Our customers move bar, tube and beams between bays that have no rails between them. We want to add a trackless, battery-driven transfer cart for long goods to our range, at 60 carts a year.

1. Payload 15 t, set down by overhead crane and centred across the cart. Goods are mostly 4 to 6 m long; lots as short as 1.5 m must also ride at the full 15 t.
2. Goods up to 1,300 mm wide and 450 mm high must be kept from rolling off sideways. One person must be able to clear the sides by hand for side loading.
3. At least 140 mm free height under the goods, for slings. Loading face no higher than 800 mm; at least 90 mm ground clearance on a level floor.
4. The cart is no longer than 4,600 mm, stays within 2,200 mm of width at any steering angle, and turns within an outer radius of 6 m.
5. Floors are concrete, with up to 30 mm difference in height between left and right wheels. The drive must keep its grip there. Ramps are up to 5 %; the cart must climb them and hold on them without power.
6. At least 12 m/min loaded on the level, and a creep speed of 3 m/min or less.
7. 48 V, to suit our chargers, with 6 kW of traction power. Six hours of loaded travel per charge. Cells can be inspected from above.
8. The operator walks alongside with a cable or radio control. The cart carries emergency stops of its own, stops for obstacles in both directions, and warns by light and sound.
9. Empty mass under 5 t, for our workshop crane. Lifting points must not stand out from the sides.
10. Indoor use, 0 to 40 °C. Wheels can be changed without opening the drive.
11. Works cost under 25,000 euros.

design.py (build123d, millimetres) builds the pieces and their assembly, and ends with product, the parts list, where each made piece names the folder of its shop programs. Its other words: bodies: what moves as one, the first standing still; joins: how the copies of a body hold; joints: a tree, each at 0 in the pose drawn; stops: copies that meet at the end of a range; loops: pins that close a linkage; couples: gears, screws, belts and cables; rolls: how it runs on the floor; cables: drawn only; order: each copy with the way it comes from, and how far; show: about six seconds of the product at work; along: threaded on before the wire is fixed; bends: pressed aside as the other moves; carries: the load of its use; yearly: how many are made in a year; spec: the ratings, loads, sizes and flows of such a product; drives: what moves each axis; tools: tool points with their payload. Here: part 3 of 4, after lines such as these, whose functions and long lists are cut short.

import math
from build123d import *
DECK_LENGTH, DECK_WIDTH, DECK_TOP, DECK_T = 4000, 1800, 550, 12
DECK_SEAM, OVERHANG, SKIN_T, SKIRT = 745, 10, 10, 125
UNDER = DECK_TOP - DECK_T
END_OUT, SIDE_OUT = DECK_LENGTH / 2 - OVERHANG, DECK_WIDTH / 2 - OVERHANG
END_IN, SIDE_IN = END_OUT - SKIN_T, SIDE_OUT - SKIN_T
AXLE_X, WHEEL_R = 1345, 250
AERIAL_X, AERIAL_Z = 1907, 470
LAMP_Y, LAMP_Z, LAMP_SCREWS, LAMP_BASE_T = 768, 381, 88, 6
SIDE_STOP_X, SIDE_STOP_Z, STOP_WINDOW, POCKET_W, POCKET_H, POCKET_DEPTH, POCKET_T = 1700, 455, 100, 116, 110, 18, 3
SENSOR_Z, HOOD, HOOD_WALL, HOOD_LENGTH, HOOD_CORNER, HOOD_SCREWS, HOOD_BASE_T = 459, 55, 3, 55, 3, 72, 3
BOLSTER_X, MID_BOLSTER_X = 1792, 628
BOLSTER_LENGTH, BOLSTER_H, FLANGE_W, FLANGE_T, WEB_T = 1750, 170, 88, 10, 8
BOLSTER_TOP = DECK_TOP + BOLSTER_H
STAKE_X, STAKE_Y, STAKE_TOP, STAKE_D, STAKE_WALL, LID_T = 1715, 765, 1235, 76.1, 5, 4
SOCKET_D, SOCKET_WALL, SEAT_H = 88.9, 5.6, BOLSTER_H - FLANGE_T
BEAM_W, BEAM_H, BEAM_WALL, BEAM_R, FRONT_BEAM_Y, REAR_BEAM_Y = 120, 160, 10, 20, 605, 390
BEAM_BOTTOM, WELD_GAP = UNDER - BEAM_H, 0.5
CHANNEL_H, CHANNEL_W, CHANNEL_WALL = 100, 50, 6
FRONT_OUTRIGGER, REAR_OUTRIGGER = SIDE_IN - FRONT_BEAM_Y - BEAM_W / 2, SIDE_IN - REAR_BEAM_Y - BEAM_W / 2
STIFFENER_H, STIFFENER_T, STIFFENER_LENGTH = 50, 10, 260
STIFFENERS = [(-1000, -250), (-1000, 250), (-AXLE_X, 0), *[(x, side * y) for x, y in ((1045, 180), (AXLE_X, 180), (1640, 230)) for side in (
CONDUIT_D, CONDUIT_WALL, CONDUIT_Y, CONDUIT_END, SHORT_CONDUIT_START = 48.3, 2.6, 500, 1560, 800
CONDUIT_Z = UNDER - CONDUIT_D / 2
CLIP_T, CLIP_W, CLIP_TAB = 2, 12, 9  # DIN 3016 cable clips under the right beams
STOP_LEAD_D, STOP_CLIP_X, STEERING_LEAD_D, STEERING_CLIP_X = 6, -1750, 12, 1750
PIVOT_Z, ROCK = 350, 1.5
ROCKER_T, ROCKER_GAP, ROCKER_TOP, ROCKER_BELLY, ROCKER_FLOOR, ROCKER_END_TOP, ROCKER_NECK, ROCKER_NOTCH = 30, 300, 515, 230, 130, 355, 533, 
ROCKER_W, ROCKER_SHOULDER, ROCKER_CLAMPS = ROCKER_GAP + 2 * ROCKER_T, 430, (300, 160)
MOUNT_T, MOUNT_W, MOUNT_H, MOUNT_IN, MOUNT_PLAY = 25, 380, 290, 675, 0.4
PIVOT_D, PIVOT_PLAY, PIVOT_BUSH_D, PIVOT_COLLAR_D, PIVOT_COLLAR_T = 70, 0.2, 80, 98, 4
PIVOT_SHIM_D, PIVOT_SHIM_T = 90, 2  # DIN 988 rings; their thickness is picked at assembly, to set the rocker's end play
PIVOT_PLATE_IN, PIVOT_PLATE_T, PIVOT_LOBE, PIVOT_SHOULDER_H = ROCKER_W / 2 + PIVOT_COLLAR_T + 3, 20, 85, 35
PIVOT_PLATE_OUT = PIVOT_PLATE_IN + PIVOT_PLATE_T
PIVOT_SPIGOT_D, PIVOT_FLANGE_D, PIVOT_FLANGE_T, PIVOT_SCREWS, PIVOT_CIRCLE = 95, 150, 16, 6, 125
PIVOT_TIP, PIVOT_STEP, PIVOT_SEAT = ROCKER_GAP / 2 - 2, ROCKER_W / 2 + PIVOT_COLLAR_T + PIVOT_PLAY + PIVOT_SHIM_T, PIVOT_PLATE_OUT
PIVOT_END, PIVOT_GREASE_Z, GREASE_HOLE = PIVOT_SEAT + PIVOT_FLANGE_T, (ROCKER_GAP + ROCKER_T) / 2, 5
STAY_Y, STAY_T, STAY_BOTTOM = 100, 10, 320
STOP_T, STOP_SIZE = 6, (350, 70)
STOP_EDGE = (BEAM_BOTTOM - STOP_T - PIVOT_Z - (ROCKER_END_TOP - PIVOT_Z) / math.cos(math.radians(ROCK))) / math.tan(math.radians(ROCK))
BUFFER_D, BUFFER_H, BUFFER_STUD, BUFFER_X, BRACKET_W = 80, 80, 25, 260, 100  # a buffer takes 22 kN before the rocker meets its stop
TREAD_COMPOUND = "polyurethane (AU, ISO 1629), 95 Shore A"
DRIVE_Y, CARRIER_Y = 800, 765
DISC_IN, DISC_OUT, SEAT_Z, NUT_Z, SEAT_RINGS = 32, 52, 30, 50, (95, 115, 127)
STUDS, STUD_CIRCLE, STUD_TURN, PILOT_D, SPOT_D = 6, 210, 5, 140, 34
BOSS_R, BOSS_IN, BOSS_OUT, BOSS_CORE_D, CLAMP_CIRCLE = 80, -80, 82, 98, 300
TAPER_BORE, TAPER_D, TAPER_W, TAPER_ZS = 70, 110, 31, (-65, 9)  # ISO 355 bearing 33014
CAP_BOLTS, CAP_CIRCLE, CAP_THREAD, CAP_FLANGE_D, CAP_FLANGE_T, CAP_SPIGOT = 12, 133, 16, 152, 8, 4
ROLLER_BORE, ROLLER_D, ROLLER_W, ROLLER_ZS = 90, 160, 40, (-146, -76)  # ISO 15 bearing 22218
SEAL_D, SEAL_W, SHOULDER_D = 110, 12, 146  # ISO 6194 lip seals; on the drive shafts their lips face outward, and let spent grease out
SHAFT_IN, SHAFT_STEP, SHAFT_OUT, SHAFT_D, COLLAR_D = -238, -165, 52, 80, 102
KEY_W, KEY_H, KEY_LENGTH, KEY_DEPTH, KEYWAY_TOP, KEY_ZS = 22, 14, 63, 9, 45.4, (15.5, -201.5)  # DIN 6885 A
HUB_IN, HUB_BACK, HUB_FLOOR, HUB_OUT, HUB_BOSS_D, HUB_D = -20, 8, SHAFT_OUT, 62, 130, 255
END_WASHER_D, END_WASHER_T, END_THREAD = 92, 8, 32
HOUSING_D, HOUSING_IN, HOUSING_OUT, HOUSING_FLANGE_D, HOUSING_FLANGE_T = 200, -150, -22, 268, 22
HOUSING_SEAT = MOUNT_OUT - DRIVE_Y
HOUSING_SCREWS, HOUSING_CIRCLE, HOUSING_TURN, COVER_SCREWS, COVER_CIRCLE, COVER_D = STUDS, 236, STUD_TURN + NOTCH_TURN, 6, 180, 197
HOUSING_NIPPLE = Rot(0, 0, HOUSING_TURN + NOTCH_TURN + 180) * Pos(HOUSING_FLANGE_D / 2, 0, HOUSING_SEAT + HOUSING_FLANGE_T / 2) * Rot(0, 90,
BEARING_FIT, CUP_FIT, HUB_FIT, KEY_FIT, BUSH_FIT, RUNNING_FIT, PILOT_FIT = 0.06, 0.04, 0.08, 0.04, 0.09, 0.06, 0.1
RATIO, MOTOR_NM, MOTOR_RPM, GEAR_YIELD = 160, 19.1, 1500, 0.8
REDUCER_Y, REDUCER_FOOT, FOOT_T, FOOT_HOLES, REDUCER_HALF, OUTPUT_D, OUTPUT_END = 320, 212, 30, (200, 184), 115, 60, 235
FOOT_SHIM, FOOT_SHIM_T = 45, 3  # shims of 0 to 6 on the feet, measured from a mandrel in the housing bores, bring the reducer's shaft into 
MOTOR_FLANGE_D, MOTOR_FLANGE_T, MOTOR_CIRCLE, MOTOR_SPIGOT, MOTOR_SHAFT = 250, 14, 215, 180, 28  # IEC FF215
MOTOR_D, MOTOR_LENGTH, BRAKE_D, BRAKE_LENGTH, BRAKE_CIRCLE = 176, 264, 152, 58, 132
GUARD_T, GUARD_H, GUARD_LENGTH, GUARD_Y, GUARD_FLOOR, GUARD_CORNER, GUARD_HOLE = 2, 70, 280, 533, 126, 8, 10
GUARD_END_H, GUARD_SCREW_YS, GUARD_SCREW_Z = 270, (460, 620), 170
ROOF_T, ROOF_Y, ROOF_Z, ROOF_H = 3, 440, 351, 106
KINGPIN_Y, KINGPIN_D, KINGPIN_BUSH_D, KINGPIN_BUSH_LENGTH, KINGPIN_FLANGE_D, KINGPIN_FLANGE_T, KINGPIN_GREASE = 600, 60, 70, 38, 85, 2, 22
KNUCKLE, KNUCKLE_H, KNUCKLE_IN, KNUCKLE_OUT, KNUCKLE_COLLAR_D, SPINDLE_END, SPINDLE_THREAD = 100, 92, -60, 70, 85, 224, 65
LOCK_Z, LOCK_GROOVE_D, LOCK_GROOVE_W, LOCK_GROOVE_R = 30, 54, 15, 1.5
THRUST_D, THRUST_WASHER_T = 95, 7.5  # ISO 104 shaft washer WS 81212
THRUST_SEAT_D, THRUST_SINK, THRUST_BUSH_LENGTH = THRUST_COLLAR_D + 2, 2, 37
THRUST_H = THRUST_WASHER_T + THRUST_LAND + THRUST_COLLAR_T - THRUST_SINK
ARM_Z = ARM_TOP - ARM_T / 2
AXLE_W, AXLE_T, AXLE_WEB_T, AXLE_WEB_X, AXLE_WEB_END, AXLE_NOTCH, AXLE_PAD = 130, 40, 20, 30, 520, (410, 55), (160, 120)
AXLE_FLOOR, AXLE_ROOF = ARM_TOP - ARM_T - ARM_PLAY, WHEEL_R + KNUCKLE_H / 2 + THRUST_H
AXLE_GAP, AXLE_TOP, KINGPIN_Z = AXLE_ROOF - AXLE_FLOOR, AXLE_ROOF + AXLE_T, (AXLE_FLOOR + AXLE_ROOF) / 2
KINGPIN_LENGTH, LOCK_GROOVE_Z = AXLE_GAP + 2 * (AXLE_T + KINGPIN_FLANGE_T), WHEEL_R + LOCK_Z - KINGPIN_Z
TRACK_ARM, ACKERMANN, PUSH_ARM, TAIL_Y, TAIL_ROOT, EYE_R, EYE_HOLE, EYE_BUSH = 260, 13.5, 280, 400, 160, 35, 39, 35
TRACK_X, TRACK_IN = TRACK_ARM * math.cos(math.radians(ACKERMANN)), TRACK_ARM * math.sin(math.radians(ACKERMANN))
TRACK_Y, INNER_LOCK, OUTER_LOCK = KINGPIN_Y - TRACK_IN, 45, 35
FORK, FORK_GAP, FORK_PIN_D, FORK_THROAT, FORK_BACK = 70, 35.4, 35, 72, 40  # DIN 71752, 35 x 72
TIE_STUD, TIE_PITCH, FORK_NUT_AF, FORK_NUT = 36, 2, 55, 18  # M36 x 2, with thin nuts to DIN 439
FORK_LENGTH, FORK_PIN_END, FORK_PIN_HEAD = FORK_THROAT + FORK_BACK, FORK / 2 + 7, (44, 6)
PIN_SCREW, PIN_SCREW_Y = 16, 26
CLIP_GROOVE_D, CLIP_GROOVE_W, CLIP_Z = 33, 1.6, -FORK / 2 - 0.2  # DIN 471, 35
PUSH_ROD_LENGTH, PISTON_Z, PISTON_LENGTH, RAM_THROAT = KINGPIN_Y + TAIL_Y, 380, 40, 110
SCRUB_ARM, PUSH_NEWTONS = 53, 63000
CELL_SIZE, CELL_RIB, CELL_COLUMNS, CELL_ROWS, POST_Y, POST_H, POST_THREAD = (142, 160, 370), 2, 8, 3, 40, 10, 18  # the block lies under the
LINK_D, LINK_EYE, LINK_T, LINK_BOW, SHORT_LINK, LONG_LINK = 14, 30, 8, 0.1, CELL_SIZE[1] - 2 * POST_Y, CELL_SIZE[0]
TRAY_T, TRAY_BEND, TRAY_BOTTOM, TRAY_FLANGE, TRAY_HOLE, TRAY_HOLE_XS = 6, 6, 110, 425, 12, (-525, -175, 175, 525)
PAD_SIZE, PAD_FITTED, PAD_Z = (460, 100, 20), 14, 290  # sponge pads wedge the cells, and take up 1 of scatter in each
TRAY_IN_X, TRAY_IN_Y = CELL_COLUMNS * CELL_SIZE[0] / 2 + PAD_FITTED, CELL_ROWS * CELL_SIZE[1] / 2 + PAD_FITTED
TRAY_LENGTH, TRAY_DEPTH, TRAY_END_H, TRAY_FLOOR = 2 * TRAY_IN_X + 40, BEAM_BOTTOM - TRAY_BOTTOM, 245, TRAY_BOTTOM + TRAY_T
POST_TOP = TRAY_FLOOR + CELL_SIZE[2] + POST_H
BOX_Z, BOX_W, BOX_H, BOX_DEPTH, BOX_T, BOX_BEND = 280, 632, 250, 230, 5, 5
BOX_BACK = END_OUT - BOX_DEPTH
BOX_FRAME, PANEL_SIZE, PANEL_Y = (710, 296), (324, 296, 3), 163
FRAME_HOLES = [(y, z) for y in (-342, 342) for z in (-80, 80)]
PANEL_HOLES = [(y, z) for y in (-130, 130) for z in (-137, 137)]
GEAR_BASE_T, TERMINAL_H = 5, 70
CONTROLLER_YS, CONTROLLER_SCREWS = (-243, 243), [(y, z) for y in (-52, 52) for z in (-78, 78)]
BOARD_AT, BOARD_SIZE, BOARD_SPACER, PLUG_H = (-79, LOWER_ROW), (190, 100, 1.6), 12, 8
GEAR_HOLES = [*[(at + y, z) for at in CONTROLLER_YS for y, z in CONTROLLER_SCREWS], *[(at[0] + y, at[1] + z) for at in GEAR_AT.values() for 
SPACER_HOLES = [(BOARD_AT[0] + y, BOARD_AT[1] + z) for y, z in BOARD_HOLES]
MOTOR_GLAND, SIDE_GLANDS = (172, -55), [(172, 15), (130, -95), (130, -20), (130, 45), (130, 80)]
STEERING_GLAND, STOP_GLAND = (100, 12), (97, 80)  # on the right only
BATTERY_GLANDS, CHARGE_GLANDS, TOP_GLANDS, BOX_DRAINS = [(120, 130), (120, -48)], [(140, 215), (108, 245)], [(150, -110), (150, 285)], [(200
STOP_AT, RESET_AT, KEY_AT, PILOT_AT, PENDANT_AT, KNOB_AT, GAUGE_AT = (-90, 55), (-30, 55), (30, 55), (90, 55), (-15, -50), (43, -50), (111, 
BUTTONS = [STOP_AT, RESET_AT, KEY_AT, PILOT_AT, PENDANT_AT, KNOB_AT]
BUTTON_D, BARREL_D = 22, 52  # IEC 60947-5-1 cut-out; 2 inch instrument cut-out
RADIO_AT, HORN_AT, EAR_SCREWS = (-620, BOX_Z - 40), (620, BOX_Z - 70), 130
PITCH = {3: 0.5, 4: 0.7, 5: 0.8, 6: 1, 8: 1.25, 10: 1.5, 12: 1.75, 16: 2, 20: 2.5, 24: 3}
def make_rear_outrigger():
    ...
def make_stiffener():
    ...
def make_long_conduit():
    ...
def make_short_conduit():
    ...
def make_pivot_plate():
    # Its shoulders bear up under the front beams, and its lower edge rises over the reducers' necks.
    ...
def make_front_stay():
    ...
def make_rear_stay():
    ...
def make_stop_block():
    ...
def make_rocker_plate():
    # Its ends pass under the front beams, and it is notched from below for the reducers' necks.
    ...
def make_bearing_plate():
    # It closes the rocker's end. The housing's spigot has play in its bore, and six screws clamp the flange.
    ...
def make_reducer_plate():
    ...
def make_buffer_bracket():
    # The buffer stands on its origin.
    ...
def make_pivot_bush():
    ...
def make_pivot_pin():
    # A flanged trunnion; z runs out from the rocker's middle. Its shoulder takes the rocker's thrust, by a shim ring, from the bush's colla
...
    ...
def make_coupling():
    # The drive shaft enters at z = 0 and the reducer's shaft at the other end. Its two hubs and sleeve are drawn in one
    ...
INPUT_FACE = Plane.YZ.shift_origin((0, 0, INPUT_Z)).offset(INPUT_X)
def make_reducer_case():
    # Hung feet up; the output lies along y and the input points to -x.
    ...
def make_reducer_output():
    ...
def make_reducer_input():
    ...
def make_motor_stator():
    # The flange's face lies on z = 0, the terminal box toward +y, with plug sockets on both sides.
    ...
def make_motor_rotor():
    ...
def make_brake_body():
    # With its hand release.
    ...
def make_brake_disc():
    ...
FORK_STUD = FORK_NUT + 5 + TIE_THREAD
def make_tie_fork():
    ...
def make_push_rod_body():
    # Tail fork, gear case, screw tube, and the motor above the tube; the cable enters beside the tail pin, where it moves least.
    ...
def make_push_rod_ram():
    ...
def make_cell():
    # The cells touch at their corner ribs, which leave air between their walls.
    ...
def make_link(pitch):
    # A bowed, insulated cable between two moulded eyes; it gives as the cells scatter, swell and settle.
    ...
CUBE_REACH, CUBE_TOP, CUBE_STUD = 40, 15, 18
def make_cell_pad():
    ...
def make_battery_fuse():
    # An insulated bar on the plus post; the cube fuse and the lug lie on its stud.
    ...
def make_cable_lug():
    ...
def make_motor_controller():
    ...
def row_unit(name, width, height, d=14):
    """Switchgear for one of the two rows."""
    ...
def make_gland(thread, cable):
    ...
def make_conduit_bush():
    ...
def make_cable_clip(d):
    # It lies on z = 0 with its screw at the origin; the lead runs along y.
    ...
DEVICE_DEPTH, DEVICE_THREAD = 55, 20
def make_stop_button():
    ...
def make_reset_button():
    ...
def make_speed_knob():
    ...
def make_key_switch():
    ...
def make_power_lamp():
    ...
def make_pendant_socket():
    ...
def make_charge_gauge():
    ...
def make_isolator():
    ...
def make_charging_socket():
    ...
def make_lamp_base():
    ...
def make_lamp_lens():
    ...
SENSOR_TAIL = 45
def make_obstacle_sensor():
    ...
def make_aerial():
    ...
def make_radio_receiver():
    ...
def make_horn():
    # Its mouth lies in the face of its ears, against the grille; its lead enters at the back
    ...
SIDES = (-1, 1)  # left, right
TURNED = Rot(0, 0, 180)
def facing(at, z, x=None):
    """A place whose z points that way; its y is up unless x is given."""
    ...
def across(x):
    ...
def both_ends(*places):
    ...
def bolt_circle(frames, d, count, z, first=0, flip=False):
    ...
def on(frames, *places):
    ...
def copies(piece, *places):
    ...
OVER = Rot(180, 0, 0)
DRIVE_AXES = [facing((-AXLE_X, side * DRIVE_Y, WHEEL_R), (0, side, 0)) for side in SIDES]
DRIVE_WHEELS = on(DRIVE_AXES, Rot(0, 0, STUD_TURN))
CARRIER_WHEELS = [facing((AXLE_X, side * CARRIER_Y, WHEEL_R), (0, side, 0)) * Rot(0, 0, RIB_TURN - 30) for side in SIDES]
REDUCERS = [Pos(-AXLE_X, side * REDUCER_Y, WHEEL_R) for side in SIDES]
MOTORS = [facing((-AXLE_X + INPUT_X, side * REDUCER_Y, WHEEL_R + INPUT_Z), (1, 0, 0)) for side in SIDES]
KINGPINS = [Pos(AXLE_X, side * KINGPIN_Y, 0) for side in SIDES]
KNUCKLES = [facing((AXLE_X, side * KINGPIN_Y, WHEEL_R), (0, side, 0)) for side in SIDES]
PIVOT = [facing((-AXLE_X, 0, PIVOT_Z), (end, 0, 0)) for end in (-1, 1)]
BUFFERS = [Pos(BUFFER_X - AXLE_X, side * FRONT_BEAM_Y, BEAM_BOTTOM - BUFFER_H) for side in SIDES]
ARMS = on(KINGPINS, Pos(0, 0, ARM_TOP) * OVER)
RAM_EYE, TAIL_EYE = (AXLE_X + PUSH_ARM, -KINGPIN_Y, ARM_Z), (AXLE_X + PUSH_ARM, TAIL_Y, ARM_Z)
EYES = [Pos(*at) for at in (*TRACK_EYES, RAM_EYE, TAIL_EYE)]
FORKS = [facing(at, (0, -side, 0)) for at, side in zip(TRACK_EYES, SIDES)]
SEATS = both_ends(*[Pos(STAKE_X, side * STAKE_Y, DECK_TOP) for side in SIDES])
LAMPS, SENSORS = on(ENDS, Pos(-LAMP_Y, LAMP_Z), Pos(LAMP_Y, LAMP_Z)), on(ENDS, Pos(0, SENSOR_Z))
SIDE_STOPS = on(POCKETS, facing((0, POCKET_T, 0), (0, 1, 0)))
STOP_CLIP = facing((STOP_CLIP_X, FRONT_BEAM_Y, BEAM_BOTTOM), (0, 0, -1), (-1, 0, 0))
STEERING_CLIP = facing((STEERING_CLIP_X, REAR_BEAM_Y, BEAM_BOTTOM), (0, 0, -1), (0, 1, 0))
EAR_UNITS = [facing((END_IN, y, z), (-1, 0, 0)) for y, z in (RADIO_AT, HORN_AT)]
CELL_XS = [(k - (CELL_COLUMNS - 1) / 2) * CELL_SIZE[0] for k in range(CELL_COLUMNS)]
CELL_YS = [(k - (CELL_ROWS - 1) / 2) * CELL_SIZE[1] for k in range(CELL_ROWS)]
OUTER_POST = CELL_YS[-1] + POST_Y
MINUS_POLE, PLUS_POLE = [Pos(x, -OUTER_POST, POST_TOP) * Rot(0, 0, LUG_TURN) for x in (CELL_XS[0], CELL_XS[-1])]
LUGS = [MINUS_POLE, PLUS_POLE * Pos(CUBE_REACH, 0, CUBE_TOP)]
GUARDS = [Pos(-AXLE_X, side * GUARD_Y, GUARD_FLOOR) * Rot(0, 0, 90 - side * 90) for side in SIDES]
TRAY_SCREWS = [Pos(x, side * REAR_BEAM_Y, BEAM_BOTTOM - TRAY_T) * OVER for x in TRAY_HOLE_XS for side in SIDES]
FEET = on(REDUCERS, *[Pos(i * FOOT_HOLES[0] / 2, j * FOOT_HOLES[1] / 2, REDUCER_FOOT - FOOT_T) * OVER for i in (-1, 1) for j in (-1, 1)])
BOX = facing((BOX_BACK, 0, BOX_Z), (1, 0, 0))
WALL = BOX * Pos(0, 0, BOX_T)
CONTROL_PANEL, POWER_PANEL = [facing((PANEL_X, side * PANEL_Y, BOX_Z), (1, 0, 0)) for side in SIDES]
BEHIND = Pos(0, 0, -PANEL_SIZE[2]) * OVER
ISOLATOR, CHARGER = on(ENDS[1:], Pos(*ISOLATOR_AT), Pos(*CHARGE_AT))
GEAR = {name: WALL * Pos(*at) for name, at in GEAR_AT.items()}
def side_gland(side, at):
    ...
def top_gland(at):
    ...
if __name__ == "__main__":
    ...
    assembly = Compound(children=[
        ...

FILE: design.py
        *copies(make_rear_outrigger(), *[facing((BOLSTER_X, y, UNDER - CHANNEL_H / 2), (0, 1, 0), (0, 0, 1)) for y in (-SIDE_IN, SIDE_IN - REAR_OUTRIGGER)]),  # Rear outrigger
        *copies(make_stiffener(), *[facing((x - STIFFENER_LENGTH / 2, y, UNDER - STIFFENER_H / 2), (1, 0, 0)) for x, y in STIFFENERS]),  # Stiffener
        *copies(make_long_conduit(), *[facing((-CONDUIT_END, side * CONDUIT_Y, CONDUIT_Z), (1, 0, 0)) for side in SIDES]),  # Long conduit
        facing((SHORT_CONDUIT_START, 0, CONDUIT_Z), (1, 0, 0)) * make_short_conduit(),  # Short conduit-1
        *copies(make_conduit_bush(), *[facing((x, y, CONDUIT_Z), (end, 0, 0)) for end, xs in ((-1, (-CONDUIT_END, SHORT_CONDUIT_START, -CONDUIT_END)), (1, [CONDUIT_END] * 3)) for x, y in zip(xs, (-CONDUIT_Y, 0, CONDUIT_Y))]),  # Conduit bush
        *copies(make_pivot_plate(), *on(PIVOT, Pos(0, -PIVOT_Z, PIVOT_PLATE_IN))),  # Pivot plate
        *copies(make_front_stay(), *[facing((-AXLE_X - PIVOT_PLATE_OUT, side * STAY_Y - STAY_T / 2, 0), (0, 1, 0)) for side in SIDES]),  # Front stay
        *copies(make_rear_stay(), *[facing((-AXLE_X + PIVOT_PLATE_OUT, side * STAY_Y + STAY_T / 2, 0), (0, -1, 0)) for side in SIDES]),  # Rear stay
        *copies(make_stop_block(), *[Pos(-AXLE_X, side * (STOP_EDGE - STOP_SIZE[1] / 2), BEAM_BOTTOM - STOP_T) for side in SIDES]),  # Stop block

        *copies(make_rocker_plate(), *on(PIVOT, Pos(0, -PIVOT_Z, ROCKER_GAP / 2))),  # Rocker plate
        *copies(make_bearing_plate(), *on(DRIVE_AXES, Pos(0, 0, MOUNT_IN - DRIVE_Y))),  # Bearing plate
        *copies(make_reducer_plate(), *[place * Pos(0, 0, REDUCER_FOOT + FOOT_SHIM_T) * turn for place, turn in zip(REDUCERS, (TURNED, Location()))]),  # Reducer plate
        *copies(make_buffer_bracket(), *on(BUFFERS, Pos(0, 0, -ROCKER_T))),  # Buffer bracket
        *copies(make_buffer(), *BUFFERS),  # Buffer
        *copies(make_pivot_bush(), *on(PIVOT, Pos(0, 0, ROCKER_W / 2))),  # Pivot bush
        *copies(make_pivot_pin(), *PIVOT),  # Pivot pin
        *copies(make_washer(PIVOT_D, PIVOT_SHIM_D, PIVOT_SHIM_T), *on(PIVOT, Pos(0, 0, PIVOT_STEP - PIVOT_SHIM_T))),  # Pivot shim
        *copies(make_cap_screw(12, 35), *bolt_circle(PIVOT, PIVOT_CIRCLE, PIVOT_SCREWS, PIVOT_END)),  # Pivot screw
        *copies(make_bolster_web(), *[facing((x - WEB_T / 2, 0, DECK_TOP + BOLSTER_H / 2), (1, 0, 0)) for x in (BOLSTER_X, -BOLSTER_X, MID_BOLSTER_X)]),  # Bolster web
        *copies(make_notched_flange(), *both_ends(Pos(BOLSTER_X, 0, DECK_TOP), Pos(BOLSTER_X, 0, BOLSTER_TOP - FLANGE_T))),  # Notched flange
        *copies(make_bolster_flange(), Pos(MID_BOLSTER_X, 0, DECK_TOP), Pos(MID_BOLSTER_X, 0, BOLSTER_TOP - FLANGE_T)),  # Bolster flange
        *copies(make_socket(), *SEATS),  # Socket
        *copies(make_seat_cap(), *on(SEATS, Pos(0, 0, SEAT_H))),  # Seat cap
        *copies(make_gusset(), *on(SEATS, *[Rot(0, 0, turn) * facing((0, WEB_T / 2, 0), (0, -1, 0)) for turn in (90, 180, 270)])),  # Gusset
        *copies(make_stake(), *SEATS),  # Stake
        *copies(make_stake_lid(), *on(SEATS, Pos(0, 0, STAKE_TOP - DECK_TOP - LID_T))),  # Stake lid
        *copies(make_drive_wheel(), *DRIVE_WHEELS),  # Drive wheel
        *copies(make_carrier_wheel(), *CARRIER_WHEELS),  # Carrier wheel
        *copies(make_tread(), *DRIVE_WHEELS, *on(CARRIER_WHEELS, OVER)),  # Tread
        *copies(make_drive_shaft(), *DRIVE_WHEELS),  # Drive shaft
        *copies(make_key(), *on(DRIVE_WHEELS, *[facing((SHAFT_D / 2 - KEY_DEPTH, 0, z), (1, 0, 0), (0, 0, 1)) for z in KEY_ZS])),  # Key
        *copies(make_hub(), *DRIVE_WHEELS),  # Hub
        *copies(make_end_washer(), *on(DRIVE_WHEELS, Pos(0, 0, HUB_FLOOR))),  # End washer
        *copies(make_bolt(16, 35), *on(DRIVE_WHEELS, Pos(0, 0, HUB_FLOOR + END_WASHER_T))),  # End bolt
        *copies(make_hub_cap(), *DRIVE_WHEELS),  # Hub cap
        *copies(make_bolt(16, 60), *bolt_circle(DRIVE_WHEELS, STUD_CIRCLE, STUDS, HUB_BACK, flip=True)),  # Wheel stud
        *copies(hexagon(24, 14.8, 16), *bolt_circle(DRIVE_WHEELS, STUD_CIRCLE, STUDS, NUT_Z)),  # Wheel nut
        *copies(make_bearing_housing(), *DRIVE_AXES),  # Bearing housing
        *copies(make_housing_cover(), *DRIVE_AXES),  # Housing cover
        *copies(make_roller_outer_ring(), *on(DRIVE_AXES, *[Pos(0, 0, z) for z in ROLLER_ZS])),  # Roller bearing outer ring
        *copies(make_roller_inner_ring(), *on(DRIVE_AXES, *[Pos(0, 0, z) for z in ROLLER_ZS])),  # Roller bearing inner ring
        *copies(make_lip_seal(ROLLER_BORE), *on(DRIVE_AXES, Pos(0, 0, HOUSING_IN) * OVER, Pos(0, 0, HOUSING_OUT - SEAL_W))),  # Shaft seal
        *copies(make_cap_screw(16, 45), *bolt_circle(DRIVE_AXES, HOUSING_CIRCLE, HOUSING_SCREWS, HOUSING_SEAT + HOUSING_FLANGE_T, HOUSING_TURN)),  # Housing screw
        *copies(make_cap_screw(8, 25), *bolt_circle(DRIVE_AXES, COVER_CIRCLE, COVER_SCREWS, HOUSING_IN - SEAL_W, flip=True)),  # Cover screw
        *copies(make_coupling(), *on(DRIVE_WHEELS, Pos(0, 0, SHAFT_STEP))),  # Coupling
        *copies(make_coupling_guard(), *GUARDS),  # Coupling guard
        *copies(make_guard_roof(), *on(GUARDS, Pos(0, ROOF_Y - GUARD_Y, ROOF_Z - GUARD_FLOOR))),  # Guard roof
        *copies(make_guard_end(), *on(GUARDS, facing((0, 3 - GUARD_LENGTH / 2, GUARD_T), (0, 1, 0)))),  # Guard end
        *copies(make_bolt(8, 12), *[facing((-AXLE_X + end * (ROCKER_W / 2 + GUARD_T), side * y, GUARD_SCREW_Z), (end, 0, 0)) for side in SIDES for end in (-1, 1) for y in GUARD_SCREW_YS]),  # Guard screw
        *copies(make_reducer_case(), *REDUCERS),  # Reducer case
        *copies(make_reducer_output(), *on(DRIVE_WHEELS, Pos(0, 0, REDUCER_Y - DRIVE_Y))),  # Reducer output
        *copies(make_reducer_input(), *MOTORS),  # Reducer input
        *copies(make_washer(21, 37, 3), *FEET),  # Foot washer
        *copies(make_cap_screw(20, 60), *on(FEET, Pos(0, 0, 3))),  # Foot screw
        *copies(make_foot_shim(), *[foot * Pos(0, 0, -FOOT_T - FOOT_SHIM_T) * Rot(0, 0, 90 * (-1) ** k) for k, foot in enumerate(FEET)]),  # Foot shim
        *copies(make_motor_stator(), *MOTORS),  # Motor stator
        *copies(make_motor_rotor(), *MOTORS),  # Motor rotor
        *copies(make_cap_screw(12, 30), *bolt_circle(MOTORS, MOTOR_CIRCLE, 4, -MOTOR_FLANGE_T, 45, True)),  # Motor screw
        *copies(make_brake_body(), *on(MOTORS, Pos(0, 0, -MOTOR_LENGTH))),  # Brake body
        *copies(make_brake_disc(), *on(MOTORS, Pos(0, 0, -MOTOR_LENGTH))),  # Brake disc
        *copies(make_cap_screw(8, 70), *bolt_circle(MOTORS, BRAKE_CIRCLE, 3, -MOTOR_LENGTH - BRAKE_LENGTH, 30, True)),  # Brake screw
        Pos(AXLE_X, 0, AXLE_FLOOR) * OVER * Rot(0, 0, 90) * make_axle_flange(),  # Axle flange-1
        Pos(AXLE_X, 0, AXLE_ROOF) * Rot(0, 0, 90) * make_upper_axle_flange(),  # Upper axle flange-1
        *copies(make_axle_web(), *[facing((AXLE_X + end * AXLE_WEB_X, 0, AXLE_FLOOR), (end, 0, 0)) for end in (-1, 1)]),  # Axle web
        *copies(make_axle_pad(), *[Pos(AXLE_X, side * REAR_BEAM_Y, AXLE_TOP) for side in SIDES]),  # Axle pad
        Pos(AXLE_X, TAIL_Y, AXLE_FLOOR) * make_tail_arm(),  # Tail arm-1
        *copies(make_kingpin_bush(), *on(KINGPINS, Pos(0, 0, AXLE_FLOOR - AXLE_T) * OVER)),  # Kingpin bush
        *copies(make_thrust_bush(), *on(KINGPINS, Pos(0, 0, AXLE_ROOF + THRUST_SINK) * OVER)),  # Thrust bush
        *copies(make_knuckle(), *KNUCKLES),  # Knuckle
        *copies(make_kingpin(), *on(KINGPINS, Pos(0, 0, KINGPIN_Z))),  # Kingpin
        *copies(make_set_screw(12, SET_SCREW, 7.8), *on(KNUCKLES, facing((LOCK_GROOVE_D / 2 + SET_SCREW, LOCK_Z, 0), (1, 0, 0)))),  # Kingpin screw
        *copies(make_washer(KINGPIN_D, THRUST_D, THRUST_WASHER_T), *on(KINGPINS, Pos(0, 0, AXLE_ROOF - THRUST_H))),  # Thrust bearing lower ring
        *copies(make_thrust_seal(), *on(KINGPINS, Pos(0, 0, AXLE_ROOF - THRUST_H))),  # Thrust seal
        *copies(make_grease_nipple(), *on(DRIVE_AXES, HOUSING_NIPPLE), *on(PIVOT, Pos(0, 0, PIVOT_END)),
                *on(KINGPINS, Pos(0, 0, KINGPIN_Z + KINGPIN_LENGTH / 2), Pos(0, 0, KINGPIN_Z - KINGPIN_LENGTH / 2) * OVER), *on(EYES, Pos(0, 0, FORK / 2 + FORK_PIN_HEAD[1]))),  # Grease nipple
        ARMS[0] * make_push_arm(),  # Push arm-1
        ARMS[1] * make_track_arm(),  # Track arm-1
        *copies(make_eye_bush(), *on(EYES, Pos(0, 0, -EYE_BUSH / 2))),  # Eye bush
        facing((AXLE_X - TRACK_X, 0, ARM_Z), (0, 1, 0)) * make_tie_rod(),  # Tie rod-1
        *copies(make_tie_fork(), *FORKS),  # Tie fork
        *copies(hexagon(FORK_NUT_AF, FORK_NUT, TIE_STUD), *on(FORKS, Pos(0, 0, FORK_LENGTH + 5))),  # Fork nut
        *copies(make_fork_pin(), *EYES),  # Fork pin
        *copies(make_set_screw(8, PIN_SCREW, 6.2), *on([*FORKS, facing(RAM_EYE, (0, 1, 0)), facing(TAIL_EYE, (0, -1, 0))], Pos(0, PIN_SCREW_Y, (RUNNING_FIT - FORK_PIN_D) / 2 - PIN_SCREW) * OVER)),  # Pin screw
        *copies(make_circlip(), *on(EYES, Pos(0, 0, CLIP_Z - CLIP_GROOVE_W + 0.05))),  # Circlip
        facing(TAIL_EYE, (0, -1, 0)) * make_push_rod_body(),  # Push rod body-1
        facing(TAIL_EYE, (0, -1, 0)) * make_push_rod_ram(),  # Push rod ram-1
        *copies(make_taper_cup(), *on(CARRIER_WHEELS, Pos(0, 0, TAPER_ZS[0] + TAPER_W) * OVER, Pos(0, 0, TAPER_ZS[1]))),  # Taper bearing cup
        *copies(make_taper_cone(), *on(CARRIER_WHEELS, Pos(0, 0, TAPER_ZS[0] + TAPER_W) * OVER, Pos(0, 0, TAPER_ZS[1]))),  # Taper bearing cone
        *copies(make_lip_seal(KNUCKLE_COLLAR_D), *on(CARRIER_WHEELS, Pos(0, 0, BOSS_IN))),  # Wheel seal
        *copies(make_spindle_nut(), *on(CARRIER_WHEELS, Pos(0, 0, TAPER_ZS[1] + TAPER_W))),  # Spindle nut
        *copies(make_bearing_cap(), *CARRIER_WHEELS),  # Bearing cap
        *copies(make_bolt(8, 20), *bolt_circle(CARRIER_WHEELS, CAP_CIRCLE, CAP_BOLTS, BOSS_OUT + CAP_FLANGE_T)),  # Cap bolt
        Pos(0, 0, TRAY_BOTTOM) * make_tray(),  # Tray-1
        *copies(make_tray_end(), *both_ends(Pos(0, 0, TRAY_FLOOR) * across(TRAY_IN_X))),  # Tray end
        *copies(make_washer(10.5, 20, 2), *TRAY_SCREWS),  # Tray washer
        *copies(make_cap_screw(10, 20), *on(TRAY_SCREWS, Pos(0, 0, 2))),  # Tray screw
        *copies(make_cell_pad(), *both_ends(facing((TRAY_IN_X, 0, PAD_Z), (-1, 0, 0)), *[facing((end * TRAY_IN_X / 2, TRAY_IN_Y, PAD_Z), (0, -1, 0)) for end in (-1, 1)])),  # Cell pad
        *copies(make_cell(), *[Pos(x, y, TRAY_FLOOR) for x in CELL_XS for y in CELL_YS]),  # Cell
        *copies(make_link(SHORT_LINK), *[Pos(x, side * CELL_SIZE[1] / 2, POST_TOP) * Rot(0, 0, 90) for x in CELL_XS for side in SIDES]),  # Short link
        *copies(make_link(LONG_LINK), *[Pos(x + LONG_LINK / 2, (-1) ** k * OUTER_POST, POST_TOP) for k, x in enumerate(CELL_XS[:-1])]),  # Long link
        PLUS_POLE * make_battery_fuse(),  # Battery fuse-1
        *copies(make_cable_lug(), *LUGS),  # Cable lug
        LUGS[1] * Pos(0, 0, LINK_T) * insulated_head(10),  # Fuse nut-1
        *copies(make_post_bolt(), *[Pos(x, y + side * POST_Y, POST_TOP + LINK_T) for x in CELL_XS for y in CELL_YS for side in SIDES]),  # Post bolt
        BOX * make_box_shell(),  # Box shell-1
        Pos(BOX_BACK, 0, BOX_Z + BOX_H / 2 - BOX_T) * make_box_roof(),  # Box roof-1
        Pos(BOX_BACK, 0, BOX_Z - BOX_H / 2) * make_box_floor(),  # Box floor-1
        BOX * Pos(0, 0, BOX_DEPTH) * make_box_frame(),  # Box frame-1
        CONTROL_PANEL * Pos(0, 0, -PANEL_SIZE[2]) * make_control_panel(),  # Control panel-1
        POWER_PANEL * Pos(0, 0, -PANEL_SIZE[2]) * make_power_panel(),  # Power panel-1
        BOX * Pos(0, 0, BOX_DEPTH + BOX_T - PANEL_SIZE[2]) * make_panel_strip(),  # Panel strip-1
        *copies(make_panel_screw(), *on([BOX], *[Pos(y, z, BOX_DEPTH + BOX_T) for y, z in FRAME_HOLES]), *on([CONTROL_PANEL, POWER_PANEL], *[Pos(*at) for at in PANEL_HOLES])),  # Panel screw
        *copies(make_motor_controller(), *[WALL * Pos(y, 0) for y in CONTROLLER_YS]),  # Motor controller
        GEAR["steering"] * row_unit("steering", 90, 50, 12),  # Steering driver-1
        GEAR["fuse"] * row_unit("fuse", 60, 50),  # Main fuse-1
        GEAR["contactor"] * row_unit("contactor", 62, 58),  # Contactor-1
        GEAR["branch"] * row_unit("branch", 70, 50),  # Branch fuses-1
        GEAR["minus"] * row_unit("minus", 36, 45),  # Minus block-1
        GEAR["converter"] * row_unit("converter", 100, 55, 10),  # Converter-1
        GEAR["safety"] * row_unit("safety", 30, 64, 10),  # Safety relay-1
        GEAR["precharge"] * row_unit("precharge", 24, 30, 8),  # Precharge resistor-1
        *copies(make_cap_screw(5, 10), *[WALL * Pos(y, z, GEAR_BASE_T) for y, z in GEAR_HOLES], *on(EAR_UNITS, *[Pos(side * EAR_SCREWS / 2, 0, GEAR_BASE_T) for side in SIDES]),
                *on(SENSORS, *[Pos(side * HOOD_SCREWS / 2, 0, HOOD_BASE_T) for side in SIDES]), *on([STOP_CLIP, STEERING_CLIP], Pos(0, 0, CLIP_T))),  # Unit screw
        STOP_CLIP * make_cable_clip(STOP_LEAD_D),  # Small cable clip-1
        STEERING_CLIP * make_cable_clip(STEERING_LEAD_D),  # Large cable clip-1
        *copies(make_board_spacer(), *[WALL * Pos(*at) for at in SPACER_HOLES]),  # Board spacer
        WALL * Pos(*BOARD_AT, BOARD_SPACER) * make_relay_board(),  # Relay board-1
        *copies(make_cap_screw(3, 6), *[WALL * Pos(*at, BOARD_SPACER + BOARD_SIZE[2]) for at in SPACER_HOLES]),  # Board screw
        *copies(make_gland(32, 20), *[side_gland(side, MOTOR_GLAND) for side in SIDES]),  # Motor gland
        *copies(make_gland(25, 14), *[top_gland(at) for at in BATTERY_GLANDS]),  # Battery gland
        *copies(make_gland(20, 10), *[top_gland(at) for at in CHARGE_GLANDS]),  # Charge gland
        *copies(make_gland(16, 9), *[side_gland(side, at) for side in SIDES for at in SIDE_GLANDS], *[top_gland(at) for at in TOP_GLANDS], side_gland(1, STOP_GLAND)),  # Small gland
        side_gland(1, STEERING_GLAND) * make_gland(20, STEERING_LEAD_D),  # Steering gland-1
        *copies(make_stop_button(), CONTROL_PANEL * Pos(*STOP_AT), *SIDE_STOPS),  # Stop button
        CONTROL_PANEL * Pos(*RESET_AT) * make_reset_button(),  # Reset button-1
        CONTROL_PANEL * Pos(*KNOB_AT) * make_speed_knob(),  # Speed knob-1
        CONTROL_PANEL * Pos(*KEY_AT) * make_key_switch(),  # Key switch-1
        CONTROL_PANEL * Pos(*PILOT_AT) * make_power_lamp(),  # Power lamp-1
        CONTROL_PANEL * Pos(*PENDANT_AT) * make_pendant_socket(),  # Pendant socket-1
        CONTROL_PANEL * Pos(*GAUGE_AT) * make_charge_gauge(),  # Charge gauge-1
        ISOLATOR * make_isolator(),  # Isolator-1
        CHARGER * make_charging_socket(),  # Charging socket-1
        *copies(hexagon(27, 5, BUTTON_D), *[CONTROL_PANEL * Pos(*at) * BEHIND for at in BUTTONS], *on(SIDE_STOPS, Pos(0, 0, -POCKET_T) * OVER)),  # Button nut
        *copies(hexagon(60, 7, BARREL_D), CONTROL_PANEL * Pos(*GAUGE_AT) * BEHIND, *on([ISOLATOR, CHARGER], Pos(0, 0, -SKIN_T) * OVER)),  # Barrel nut
        *copies(make_hood_base(), *SENSORS),  # Hood base
        *copies(make_hood(), *on(SENSORS, Pos(0, 0, HOOD_BASE_T))),  # Hood
        *copies(make_obstacle_sensor(), *on(SENSORS, Pos(0, 0, HOOD_BASE_T))),  # Obstacle sensor
        *copies(hexagon(24, 4, 18), *on(SENSORS, Pos(0, 0, -SKIN_T) * OVER)),  # Sensor nut
        *copies(make_lamp_base(), *LAMPS),  # Lamp base
        *copies(make_lamp_lens(), *LAMPS),  # Lamp lens
        *copies(make_cap_screw(4, 12), *on(LAMPS, *[Pos(0, side * LAMP_SCREWS / 2, LAMP_BASE_T) for side in SIDES])),  # Lamp screw
        facing((AERIAL_X, -SIDE_OUT, AERIAL_Z), (0, -1, 0)) * make_aerial(),  # Aerial-1
        EAR_UNITS[0] * make_radio_receiver(),  # Radio receiver-1
        EAR_UNITS[1] * make_horn(),  # Horn-1
    ])


# ================================================================ the product

YELLOW, BLACK, BLUE = "#f3d011 paint", "#1b1b1e paint", "#3454a0 paint"
S235, S355, C45, CRMO = "mild steel S235", "structural steel S355", "steel C45", "alloy steel 42CrMo4"
ELASTOMER = "rubber"
X, Y, Z, BACKWARD, DOWNWARD = [1, 0, 0], [0, 1, 0], [0, 0, 1], [-1, 0, 0], [0, 0, -1]


def n(name, *numbers):
    """Names of copies; a number may be a range."""
    return [f"{name}-{k}" for number in numbers for k in (number if isinstance(number, range) else [number])]


def lot(name, k, each):
    """The k-th lot of that many copies."""
    return n(name, range((k - 1) * each + 1, k * each + 1))


def made(material, finish, *names):
    return {name: {"folder": name.lower().replace(" ", "_"), "material": material, "finish": finish} for name in names}


def bought(what, finish, grams, *threads, **more):
    return {"bought": what, "finish": finish, "grams": grams, **({"threads": list(threads)} if threads else {}), **more}


def thread(male, d, start, end, pitch=None):
    point = lambda p: list(p) if isinstance(p, (tuple, Vector)) else [0, 0, p]
    return {"male": male, "d": d, "pitch": pitch or PITCH[d], "from": point(start), "to": point(end)}


def tapped_circle(frame, d, circle, count, first, depth):
    return [thread(False, d, place.position, (place * Pos(0, 0, depth)).position) for place in bolt_circle([frame], circle, count, 0, first)]

def pin_lock(z, nose):
    """The thread for the set screw in a fork whose pin lies at z."""
    return thread(False, 8, (0, PIN_SCREW_Y, z + nose * FORK / 2), (0, PIN_SCREW_Y, z + nose * FORK_PIN_D / 2))


def barrel(d):
    return thread(True, d, 0, -DEVICE_THREAD, 1.5)


REDUCER = f"helical-bevel reducer {RATIO}:1, 2700 Nm lasting and 4500 Nm for starts, foot mounted, shaft 60 x 120, IEC FF215 input"
MOTOR = "brushless motor 48 V 3 kW 1500 rpm with Hall sensors, IEC FF215"
BRAKE = "spring-applied brake 24 V 30 W 16 Nm with hand release"  # 2560 Nm at the wheel: the two hold the loaded cart on 11%
PUSH_ROD = f"electric linear actuator 48 V 2.2 kW {PUSH_NEWTONS // 1000} kN 20 mm/s, with holding brake, limit switches and potentiometer"
LAMP = "red LED marker lamp 24 V 2 W"

PIECES = {
    **made(S235, YELLOW, "Deck centre plate", "Deck end plate", "Hatch", "Short ledge", "Side plate", "Corner plate", "Aerial corner plate",
           "Stop corner plate", "Stop pocket", "Front plate", "Rear plate", "Panel cheek", "Socket", "Seat cap", "Gusset", "Stake lid"),
    **made(S355, YELLOW, "Front bulkhead", "Rear bulkhead", "Bolster web", "Notched flange", "Bolster flange", "Stake"),
    **made(S235, BLACK, "Cross channel", "Front outrigger", "Rear outrigger", "Stiffener", "Long conduit", "Short conduit", "Stop block", "Coupling guard",
           "Guard end", "Guard roof", "Tray", "Tray end"),
    **made(S355, BLACK, "Front beam", "Rear beam", "Rib", "Pivot plate", "Front stay", "Rear stay", "Rocker plate", "Bearing plate", "Reducer plate", "Buffer bracket",
           "Axle flange", "Upper axle flange", "Axle web", "Axle pad", "Tail arm", "Track arm", "Push arm"),
    **made(CRMO, BLACK, "Knuckle"),  # all 42CrMo4 is bought quenched and tempered
    **made("cast steel", BLACK, "Drive wheel", "Carrier wheel"),
    "Tread": {"folder": "tread", "material": ELASTOMER, "compound": TREAD_COMPOUND, "finish": "#c8913a plastic"},
    **made(C45, BLACK, "Hub", "Bearing housing", "Housing cover", "Hub cap", "Bearing cap", "Tie rod"),
    **made(CRMO, "steel", "Drive shaft", "Pivot pin", "Kingpin", "Fork pin"),
    **made(S235, "zinc steel", "End washer"),
    **made("phosphor bronze", "bronze", "Pivot bush", "Kingpin bush", "Thrust bush"),
    **made(S235, BLUE, "Box shell", "Box roof", "Box floor", "Box frame", "Control panel", "Power panel", "Panel strip", "Hood base", "Hood"),
    **made("aluminium 5052-H32", "#e8955c paint", "Rating plate"),
    **made("FR4", "green plastic", "Relay board"),
    # Screws and nuts of the running gear are set with medium thread locker, unless a lock nut holds them.
    "End bolt": {"bought": "ISO4017 M16x35"},
    "Wheel stud": {"bought": "ISO4017 M16x60", "finish": "blackened steel"},
    "Wheel nut": {"bought": "ISO4032 M16", "finish": "blackened steel"},
    "Cap bolt": {"bought": "ISO4017 M8x20", "finish": "blackened steel"},
    "Guard screw": {"bought": "ISO4017 M8x12"},
    "Housing screw": {"bought": "ISO4762 M16x45"},
    "Cover screw": {"bought": "ISO4762 M8x25"},
    "Foot screw": {"bought": "ISO4762 M20x60"},
    "Foot washer": {"bought": "ISO7089 M20"},
    "Motor screw": {"bought": "ISO4762 M12x30"},
    "Brake screw": {"bought": "ISO4762 M8x70"},
    "Pivot screw": {"bought": "ISO4762 M12x35"},
    "Hatch plug": {"bought": "ISO4026 M12x12", "finish": YELLOW},
    "Kingpin screw": {"bought": "ISO4026 M12x20"},
    "Pin screw": {"bought": "ISO4026 M8x16"},
    "Fork nut": bought("thin nut DIN 439 M36 x 2", "zinc steel", 230, thread(False, TIE_STUD, 0, FORK_NUT, TIE_PITCH)),
    "Tray screw": {"bought": "ISO4762 M10x20"},
    "Tray washer": {"bought": "ISO7089 M10"},
    "Panel screw": {"bought": "ISO7380 M6x16"},
    "Unit screw": {"bought": "ISO4762 M5x10"},
    "Lamp screw": {"bought": "ISO4762 M4x12"},
    "Board screw": {"bought": "ISO4762 M3x6"},
    "Post bolt": bought("battery pole screw M10 x 22 with insulated head", "black plastic", 22, thread(True, 10, 0, -POST_BOLT)),
    "Fuse nut": bought("terminal nut M10 with insulated head", "red plastic", 14, thread(False, 10, 0, 12)),
    "Pivot shim": bought("shim ring DIN 988 70 x 90 x 2", "steel", 40),
    "Foot shim": bought("slotted machine shim 45 x 45 x 3 for M20", "stainless steel", 30),
    "Buffer": bought("polyurethane buffer 80 x 80, 90 Shore A, with M12 stud", "#c8913a plastic", 620, thread(True, 12, 0, -BUFFER_STUD), material="TPU"),
    "Key": bought("parallel key DIN 6885 A 22 x 14 x 63", "steel", 140),
    "Circlip": bought("circlip DIN 471 35 x 1.5", "blackened steel", 4, material="spring steel"),
    "Grease nipple": bought("grease nipple DIN 71412 A M10 x 1", "zinc steel", 7, thread(True, 10, 0, -5.5, 1)),
    "Spindle nut": bought("slotted lock nut KM13 M65 x 2 with locking insert", "steel", 250, thread(False, SPINDLE_THREAD, 0, 14, 2)),
    "Board spacer": bought("hexagon spacer M3 x 12, male and female", "brass", 2, thread(True, 3, 0, -6), thread(False, 3, BOARD_SPACER, BOARD_SPACER - 7)),
    "Roller bearing outer ring": bought("spherical roller bearing 22218 C3, 90 x 160 x 40", "steel", 1300),
    "Roller bearing inner ring": bought("spherical roller bearing 22218 C3, 90 x 160 x 40", "steel", 2100),
    "Taper bearing cup": bought("tapered roller bearing 33014, 70 x 110 x 31", "steel", 360),
    "Taper bearing cone": bought("tapered roller bearing 33014, 70 x 110 x 31", "steel", 740),
    "Thrust bearing lower ring": bought("hardened and ground shaft washer WS 81212, 60 x 95 x 7.5", "steel", 250),
    "Thrust seal": bought("V-ring seal V-95A", "black rubber", 14, material="rubber NBR"),
    "Shaft seal": bought("lip seal 90 x 110 x 12", "black rubber", 60, material="rubber NBR"),
    "Wheel seal": bought("lip seal 85 x 110 x 12", "black rubber", 65, material="rubber NBR"),
    "Eye bush": bought("wrapped steel-backed bronze bush 35 x 39 x 35 with grease pockets", "bronze", 68),
    "Coupling": bought("crowned gear coupling 4500 Nm, bores 80 and 60 with keyways", "blackened steel", 14000),
    "Reducer case": bought(REDUCER, "#56677a paint", 76000, *tapped_circle(INPUT_FACE.location, 12, MOTOR_CIRCLE, 4, 45, 20)),
    "Reducer output": bought(REDUCER, "steel", 16000),
    "Reducer input": bought(REDUCER, "steel", 1500),
    "Motor stator": bought(MOTOR, "#2b2d31 paint", 24000, *tapped_circle(Pos(0, 0, -MOTOR_LENGTH), 8, BRAKE_CIRCLE, 3, 30, 18)),
    "Motor rotor": bought(MOTOR, "steel", 9000),
    "Brake body": bought(BRAKE, "zinc steel", 5000),
    "Brake disc": bought(BRAKE, "dark grey plastic", 400),
    "Tie fork": bought("fork end 35 x 72, after DIN 71752, with M36 x 2 stud and a thread to lock its pin", "zinc steel", 3420,
                       thread(True, TIE_STUD, FORK_LENGTH, FORK_LENGTH + FORK_STUD, TIE_PITCH), pin_lock(0, -1)),
    "Push rod body": bought(PUSH_ROD, "grey paint", 44000, pin_lock(0, -1)),
    "Push rod ram": bought(PUSH_ROD, "chrome", 13000, pin_lock(PUSH_ROD_LENGTH, 1)),
    "Cell": bought("sealed lead-acid traction cell 2 V 400 Ah", "#3f8a4a plastic", 24500,
                   *[thread(False, 10, (0, side * POST_Y, CELL_SIZE[2] + POST_H), (0, side * POST_Y, CELL_SIZE[2] + POST_H - POST_THREAD)) for side in SIDES]),
    "Short link": bought(f"flexible, fully insulated cell connector 70 mm2 x {SHORT_LINK}", "black rubber", 85, material="copper"),
    "Long link": bought(f"flexible, fully insulated cell connector 70 mm2 x {LONG_LINK}", "black rubber", 130, material="copper"),
    "Cell pad": bought("self-adhesive EPDM sponge 460 x 100 x 20", "black rubber", 140, material="foam"),
    "Battery fuse": bought("terminal fuse 300 A 58 V on its insulated holder", "red plastic", 110, thread(True, 10, (CUBE_REACH, 0, CUBE_TOP), (CUBE_REACH, 0, CUBE_TOP + CUBE_STUD))),
    "Cable lug": bought("insulated battery cable lug 50 mm2 M10", "black rubber", 45, material="copper"),
    "Motor controller": bought("brushless motor controller 48 V, 80 A lasting, 120 A for 2 s, with brake output and ready contact", "aluminium", 1900),
    "Steering driver": bought("steering controller 48 V 60 A, with speed input, two speed outputs and ready contact", "aluminium", 600),
    "Main fuse": bought("fuse 250 A 80 V in a covered holder, with a 63 A charging fuse and a 10 A control fuse", "black plastic", 300),
    "Branch fuses": bought("covered fuse block 80 V with fuses 2 x 125 A, 63 A and 5 A", "black plastic", 300),
    "Contactor": bought("main contactor 48 V 250 A with mirror contact, coil 24 V 12 W", "black plastic", 650),
    "Precharge resistor": bought("precharge resistor 47 ohm 50 W with diode, in an aluminium case", "aluminium", 60),
    "Safety relay": bought("two-channel safety relay 24 V 3 W, force-guided contacts 6 A, with monitored reset and feedback input", "yellow plastic", 220),
    "Minus block": bought("covered distribution block 48 V 250 A", "black plastic", 220),
    "Converter": bought("DC-DC converter 48 V to 24 V 200 W, fused", "aluminium", 600),
    "Motor gland": bought("cable gland M32 x 1.5", "grey plastic", 35, thread(True, 32, 0, -8, 1.5)),
    "Battery gland": bought("cable gland M25 x 1.5", "grey plastic", 22, thread(True, 25, 0, -8, 1.5)),
    "Charge gland": bought("cable gland M20 x 1.5", "grey plastic", 14, thread(True, 20, 0, -8, 1.5)),
    "Small gland": bought("cable gland M16 x 1.5", "grey plastic", 9, thread(True, 16, 0, -8, 1.5)),
    "Steering gland": bought("cable gland M20 x 1.5", "grey plastic", 14, thread(True, 20, 0, -8, 1.5)),
    "Small cable clip": bought(f"rubber-lined P-clip DIN 3016, {STOP_LEAD_D} x {CLIP_W}", "zinc steel", 4),
    "Large cable clip": bought(f"rubber-lined P-clip DIN 3016, {STEERING_LEAD_D} x {CLIP_W}", "zinc steel", 6),
    "Conduit bush": bought("push-in grommet for 1 1/2 inch conduit", "black rubber", 8, material="rubber EPDM"),
    "Grommet": bought("push-in grommet for a lead of 6 in a hole of 12", "black rubber", 1, material="rubber EPDM"),
    "Stop button": bought("latching emergency stop button 22, two break contacts, 24 V 6 A", "red plastic", 70, barrel(BUTTON_D)),
    "Reset button": bought("push button 22, 24 V 6 A", "blue plastic", 45, barrel(BUTTON_D)),
    "Speed knob": bought("speed setting knob 22, 5 kohm", "black plastic", 40, barrel(BUTTON_D)),
    "Key switch": bought("key switch 22, 48 V 6 A", "chrome", 70, barrel(BUTTON_D)),
    "Power lamp": bought("LED pilot lamp 22, 24 V 0.5 W", "green plastic", 25, barrel(BUTTON_D)),
    "Pendant socket": bought("keyed panel socket 22, 12 poles, 24 V, with bridging cap", "black plastic", 35, barrel(BUTTON_D)),
    "Charge gauge": bought("battery gauge 52, 48 V 0.5 W", "black plastic", 90, barrel(BARREL_D)),
    "Isolator": bought("battery isolator switch 48 V 300 A with covered terminals", "red plastic", 330, barrel(BARREL_D)),
    "Charging socket": bought("keyed charging socket 48 V 80 A with pilot contact and cap", "grey plastic", 200, barrel(BARREL_D)),
    "Button nut": bought("panel nut M22 x 1.5", "zinc steel", 10, thread(False, BUTTON_D, 0, 5, 1.5)),
    "Barrel nut": bought("panel nut M52 x 1.5", "black plastic", 9, thread(False, BARREL_D, 0, 7, 1.5)),
    "Obstacle sensor": bought("laser obstacle sensor 0.3 to 3 m, 24 V 1 W, relay output, M18 mount", "black plastic", 130, thread(True, 18, 0, -SENSOR_TAIL, 1)),
    "Sensor nut": bought("sensor nut M18 x 1", "zinc steel", 8, thread(False, 18, 0, 4, 1)),
    "Lamp base": bought(LAMP, "white plastic", 40),
    "Lamp lens": bought(LAMP, "#d81820 plastic", 30),
    "Aerial": bought("stub aerial 433 MHz, M12 mount", "chrome", 25, thread(True, 12, 0, -SKIN_T - 4)),
    "Radio receiver": bought("radio remote receiver 24 V 4 W, five commands and two stop relays", "black plastic", 550),
    "Horn": bought("travel horn 24 V 6 W, with ears at its mouth for mounting behind a panel", "black plastic", 300),
}


def join(kind, pieces, *others):
    """Each of these pieces joined to each of the others."""
    listed = lambda names: [names] if isinstance(names, str) else names
    return [[piece, other, kind] for piece in listed(pieces) for names in others for other in listed(names)]


CENTRE, REAR_DECK, FRONT_DECK = "Deck centre plate-1", "Deck end plate-1", "Deck end plate-2"
FRONT_CORNERS, REAR_CORNERS = ["Corner plate-1", "Stop corner plate-1"], ["Aerial corner plate-1", "Stop corner plate-2"]
BULKHEADS = ["Front bulkhead-1", "Rear bulkhead-1"]
ROCKER_PLATES, AXLE_FLANGES, LEDGES = n("Rocker plate", 1, 2), ["Axle flange-1", "Upper axle flange-1"], n("Short ledge", range(1, 7))

# Welds are MAG fillets: stitched along the deck and the bolsters' feet, unbroken on rocker, rear axle, steering arms, bolster webs and pivot plates.
# The butts of deck and sides are welded right through; their edges are bevelled by hand at fit-up, and drawn square
JOINS = [
    *join("weld", [REAR_DECK, FRONT_DECK, *LEDGES], CENTRE),
    *join("weld", n("Stiffener", range(1, 4)), FRONT_DECK), *join("weld", n("Stiffener", range(4, 10)), REAR_DECK),
    *join("weld", n("Long conduit", 1, 2), CENTRE, BULKHEADS), *join("weld", "Short conduit-1", REAR_DECK, "Rear bulkhead-1"),
    *join("weld", n("Front beam", 1, 2), CENTRE, FRONT_DECK, BULKHEADS, n("Pivot plate", 1, 2), "Cross channel-1", "Front plate-1"),
    *join("weld", n("Rear beam", 1, 2), CENTRE, REAR_DECK, BULKHEADS, "Rear plate-1"),
    *join("weld", FRONT_DECK, "Front bulkhead-1", n("Pivot plate", 1, 2), "Cross channel-1", n("Front outrigger", 1, 2), "Front plate-1", FRONT_CORNERS),
    *join("weld", REAR_DECK, "Rear bulkhead-1", n("Rear outrigger", 1, 2), "Rear plate-1", REAR_CORNERS),
    *join("weld", n("Front stay", 1, 2), FRONT_DECK, "Pivot plate-1", "Cross channel-1"), *join("weld", n("Rear stay", 1, 2), FRONT_DECK, "Pivot plate-2", "Front bulkhead-1"),
    *join("weld", n("Side plate", 1, 2), CENTRE, FRONT_DECK, REAR_DECK, BULKHEADS),
    *join("weld", FRONT_CORNERS, "Front plate-1"), *join("weld", REAR_CORNERS, "Rear plate-1"),
    *join("weld", [*n("Bearing plate", 1, 2), *n("Reducer plate", 1, 2), *n("Guard roof", 1, 2)], ROCKER_PLATES), *join("weld", n("Buffer bracket", 1, 2), "Rocker plate-2"),
    *join("weld", "Bolster web-1", n("Notched flange", 1, 2)), *join("weld", "Bolster web-2", n("Notched flange", 3, 4)),
    *join("weld", "Bolster web-3", n("Bolster flange", 1, 2)),
    ["Notched flange-1", REAR_DECK, "weld"], ["Notched flange-3", FRONT_DECK, "weld"], ["Bolster flange-1", CENTRE, "weld"],
    *join("weld", n("Axle web", 1, 2), AXLE_FLANGES), *join("weld", "Tail arm-1", "Axle flange-1", "Axle web-2"),
    *join("weld", n("Tray end", 1, 2), "Tray-1"), *join("weld", ["Box roof-1", "Box floor-1"], "Box shell-1", "Box frame-1"), ["Box frame-1", "Box shell-1", "weld"],
    ["Panel strip-1", "Power panel-1", "weld"], *join("weld", n("Panel cheek", 1, 2), "Rear plate-1"),
    ["Push arm-1", "Knuckle-1", "weld"], ["Track arm-1", "Knuckle-2", "weld"],
    *join("press", n("Kingpin bush", 1, 2), "Axle flange-1"), *join("press", n("Thrust bush", 1, 2), "Upper axle flange-1"),
    *join("press", n("Eye bush", 1, 3), "Push arm-1"), ["Eye bush-2", "Track arm-1", "press"], ["Eye bush-4", "Tail arm-1", "press"],
    *join("press", n("Conduit bush", 1, 4), "Long conduit-1"), *join("press", n("Conduit bush", 3, 6), "Long conduit-2"), *join("press", n("Conduit bush", 2, 5), "Short conduit-1"),
    *join("press", n("Grommet", 1, 2, 3), "Cross channel-1"),
    ["Cell pad-1", "Tray end-1", "glue"], ["Cell pad-4", "Tray end-2", "glue"], *join("glue", n("Cell pad", 2, 3, 5, 6), "Tray-1"),
    *join("rests", "Hatch-1", LEDGES), *join("rests", n("Cell", range(1, 25)), "Tray-1"),
    ["Rating plate-1", "Aerial corner plate-1", "glue"], *[[f"Circlip-{k}", f"Fork pin-{k}", "snap"] for k in range(1, 5)],
]
for k in (1, 2):
    JOINS += [
        *join("weld", lot("Rib", k, 3), CENTRE, f"Front beam-{k}", f"Rear beam-{k}", f"Side plate-{k}"),
        *join("weld", f"Front beam-{k}", f"Stop block-{k}", f"Front outrigger-{k}"),
        *join("weld", f"Rear beam-{k}", f"Axle pad-{k}", f"Rear outrigger-{k}"), [f"Axle pad-{k}", "Upper axle flange-1", "weld"],
        *join("weld", FRONT_CORNERS[k - 1], f"Side plate-{k}", f"Front outrigger-{k}"), *join("weld", REAR_CORNERS[k - 1], f"Side plate-{k}", f"Rear outrigger-{k}"),
        [f"Guard end-{k}", f"Coupling guard-{k}", "weld"], [f"Hood-{k}", f"Hood base-{k}", "weld"], [f"Stop pocket-{k}", f"Stop corner plate-{k}", "weld"],
        [f"Tread-{k}", f"Drive wheel-{k}", "overmould"], [f"Tread-{k + 2}", f"Carrier wheel-{k}", "overmould"],
        *join("press", f"Drive shaft-{k}", f"Hub-{k}", f"Coupling-{k}", lot("Roller bearing inner ring", k, 2), lot("Key", k, 2)),
        [f"Hub cap-{k}", f"Hub-{k}", "press"], [f"Pivot bush-{k}", f"Rocker plate-{k}", "press"], [f"Thrust seal-{k}", f"Thrust bearing lower ring-{k}", "press"],
        [f"Shaft seal-{2 * k - 1}", f"Housing cover-{k}", "press"], [f"Shaft seal-{2 * k}", f"Bearing housing-{k}", "press"],
        *join("press", f"Carrier wheel-{k}", lot("Taper bearing cup", k, 2), f"Wheel seal-{k}"),
    ]
for k, deck, flange in ((1, REAR_DECK, 2), (2, REAR_DECK, 2), (3, FRONT_DECK, 4), (4, FRONT_DECK, 4)):
    JOINS += [*join("weld", lot("Gusset", k, 3), f"Socket-{k}", deck), *join("weld", f"Socket-{k}", deck, f"Seat cap-{k}"),
              [f"Seat cap-{k}", f"Notched flange-{flange}", "weld"], [f"Stake lid-{k}", f"Stake-{k}", "weld"], [f"Stake-{k}", deck, "rests"]]

BODIES = {
    "frame": [CENTRE],
    "rocker": [name for piece, count in (
        ("Rocker plate", 2), ("Bearing plate", 2), ("Reducer plate", 2), ("Buffer bracket", 2), ("Buffer", 2), ("Pivot bush", 2), ("Bearing housing", 2), ("Housing cover", 2),
        ("Roller bearing outer ring", 4), ("Shaft seal", 4), ("Housing screw", 2 * HOUSING_SCREWS), ("Cover screw", 2 * COVER_SCREWS), ("Grease nipple", 2),
        ("Coupling guard", 2), ("Guard end", 2), ("Guard roof", 2), ("Guard screw", 8), ("Reducer case", 2), ("Foot shim", 8), ("Foot washer", 8), ("Foot screw", 8),
        ("Motor stator", 2), ("Motor screw", 8), ("Brake body", 2), ("Brake screw", 6)) for name in lot(piece, 1, count)],
    "tie rod": ["Tie rod-1", *[name for piece in ("Tie fork", "Fork nut", "Fork pin", "Pin screw", "Circlip") for name in n(piece, 1, 2)], *n("Grease nipple", 9, 10)],
    "push rod": ["Push rod body-1", "Fork pin-4", "Pin screw-4", "Circlip-4", "Grease nipple-12"],
    "ram": ["Push rod ram-1", "Fork pin-3", "Pin screw-3", "Circlip-3", "Grease nipple-11"],
}
JOINTS = [{"name": "levelling", "type": "hinge", "on": "frame", "moves": "rocker", "at": [-AXLE_X, 0, PIVOT_Z], "axis": X, "range": [-ROCK, ROCK]}]
STEERING_ARMS = {1: ["Push arm-1", *n("Eye bush", 1, 3)], 2: ["Track arm-1", "Eye bush-2"]}
COUPLES, DRIVES = [], []
for k, side, hand in ((1, -1, "left"), (2, 1, "right")):
    BODIES[f"{hand} drive wheel"] = [*[f"{piece}-{k}" for piece in ("Drive wheel", "Tread", "Drive shaft", "Hub", "End washer", "End bolt", "Hub cap", "Coupling", "Reducer output")],
                                     *lot("Key", k, 2), *lot("Roller bearing inner ring", k, 2), *lot("Wheel stud", k, STUDS), *lot("Wheel nut", k, STUDS)]
    BODIES[f"{hand} rotor"] = [f"Motor rotor-{k}", f"Reducer input-{k}", f"Brake disc-{k}"]
    BODIES[f"{hand} knuckle"] = [*[f"{piece}-{k}" for piece in ("Knuckle", "Kingpin", "Kingpin screw", "Thrust bearing lower ring", "Thrust seal", "Spindle nut")], *STEERING_ARMS[k],
                                 *lot("Taper bearing cone", k, 2), *lot("Grease nipple", k + 2, 2)]
    BODIES[f"{hand} carrier wheel"] = [f"Carrier wheel-{k}", f"Tread-{k + 2}", f"Wheel seal-{k}", f"Bearing cap-{k}", *lot("Taper bearing cup", k, 2), *lot("Cap bolt", k, CAP_BOLTS)]
    JOINTS += [
        {"name": f"{hand} drive", "type": "hinge", "on": "rocker", "moves": f"{hand} drive wheel", "at": [-AXLE_X, side * DRIVE_Y, WHEEL_R], "axis": [0, -1, 0]},
        {"name": f"{hand} motor", "type": "hinge", "on": "rocker", "moves": f"{hand} rotor", "at": list(MOTORS[k - 1].position), "axis": X},
        {"name": f"{hand} kingpin", "type": "hinge", "on": "frame", "moves": f"{hand} knuckle", "at": [AXLE_X, side * KINGPIN_Y, WHEEL_R], "axis": Z,
         "range": [-INNER_LOCK, OUTER_LOCK] if side < 0 else [-OUTER_LOCK, INNER_LOCK]},
        {"name": f"{hand} carrier", "type": "hinge", "on": f"{hand} knuckle", "moves": f"{hand} carrier wheel", "at": [AXLE_X, side * CARRIER_Y, WHEEL_R], "axis": [0, -1, 0]},
    ]
    COUPLES.append({"follows": f"{hand} motor", "drive": f"{hand} drive", "ratio": RATIO, "between": [f"Reducer input-{k}", f"Reducer output-{k}"], "unit": True})
    # 14.7 m/min; the peak is what the controller's current limit lets through for 2 s.
    DRIVES.append({"joint": f"{hand} drive", "by": [f"Motor stator-{k}", f"Motor rotor-{k}"], "rated": round(MOTOR_NM * RATIO * GEAR_YIELD, -2), "peak": 4000,
                   "speed": 6 * MOTOR_RPM / RATIO, "brake": True})
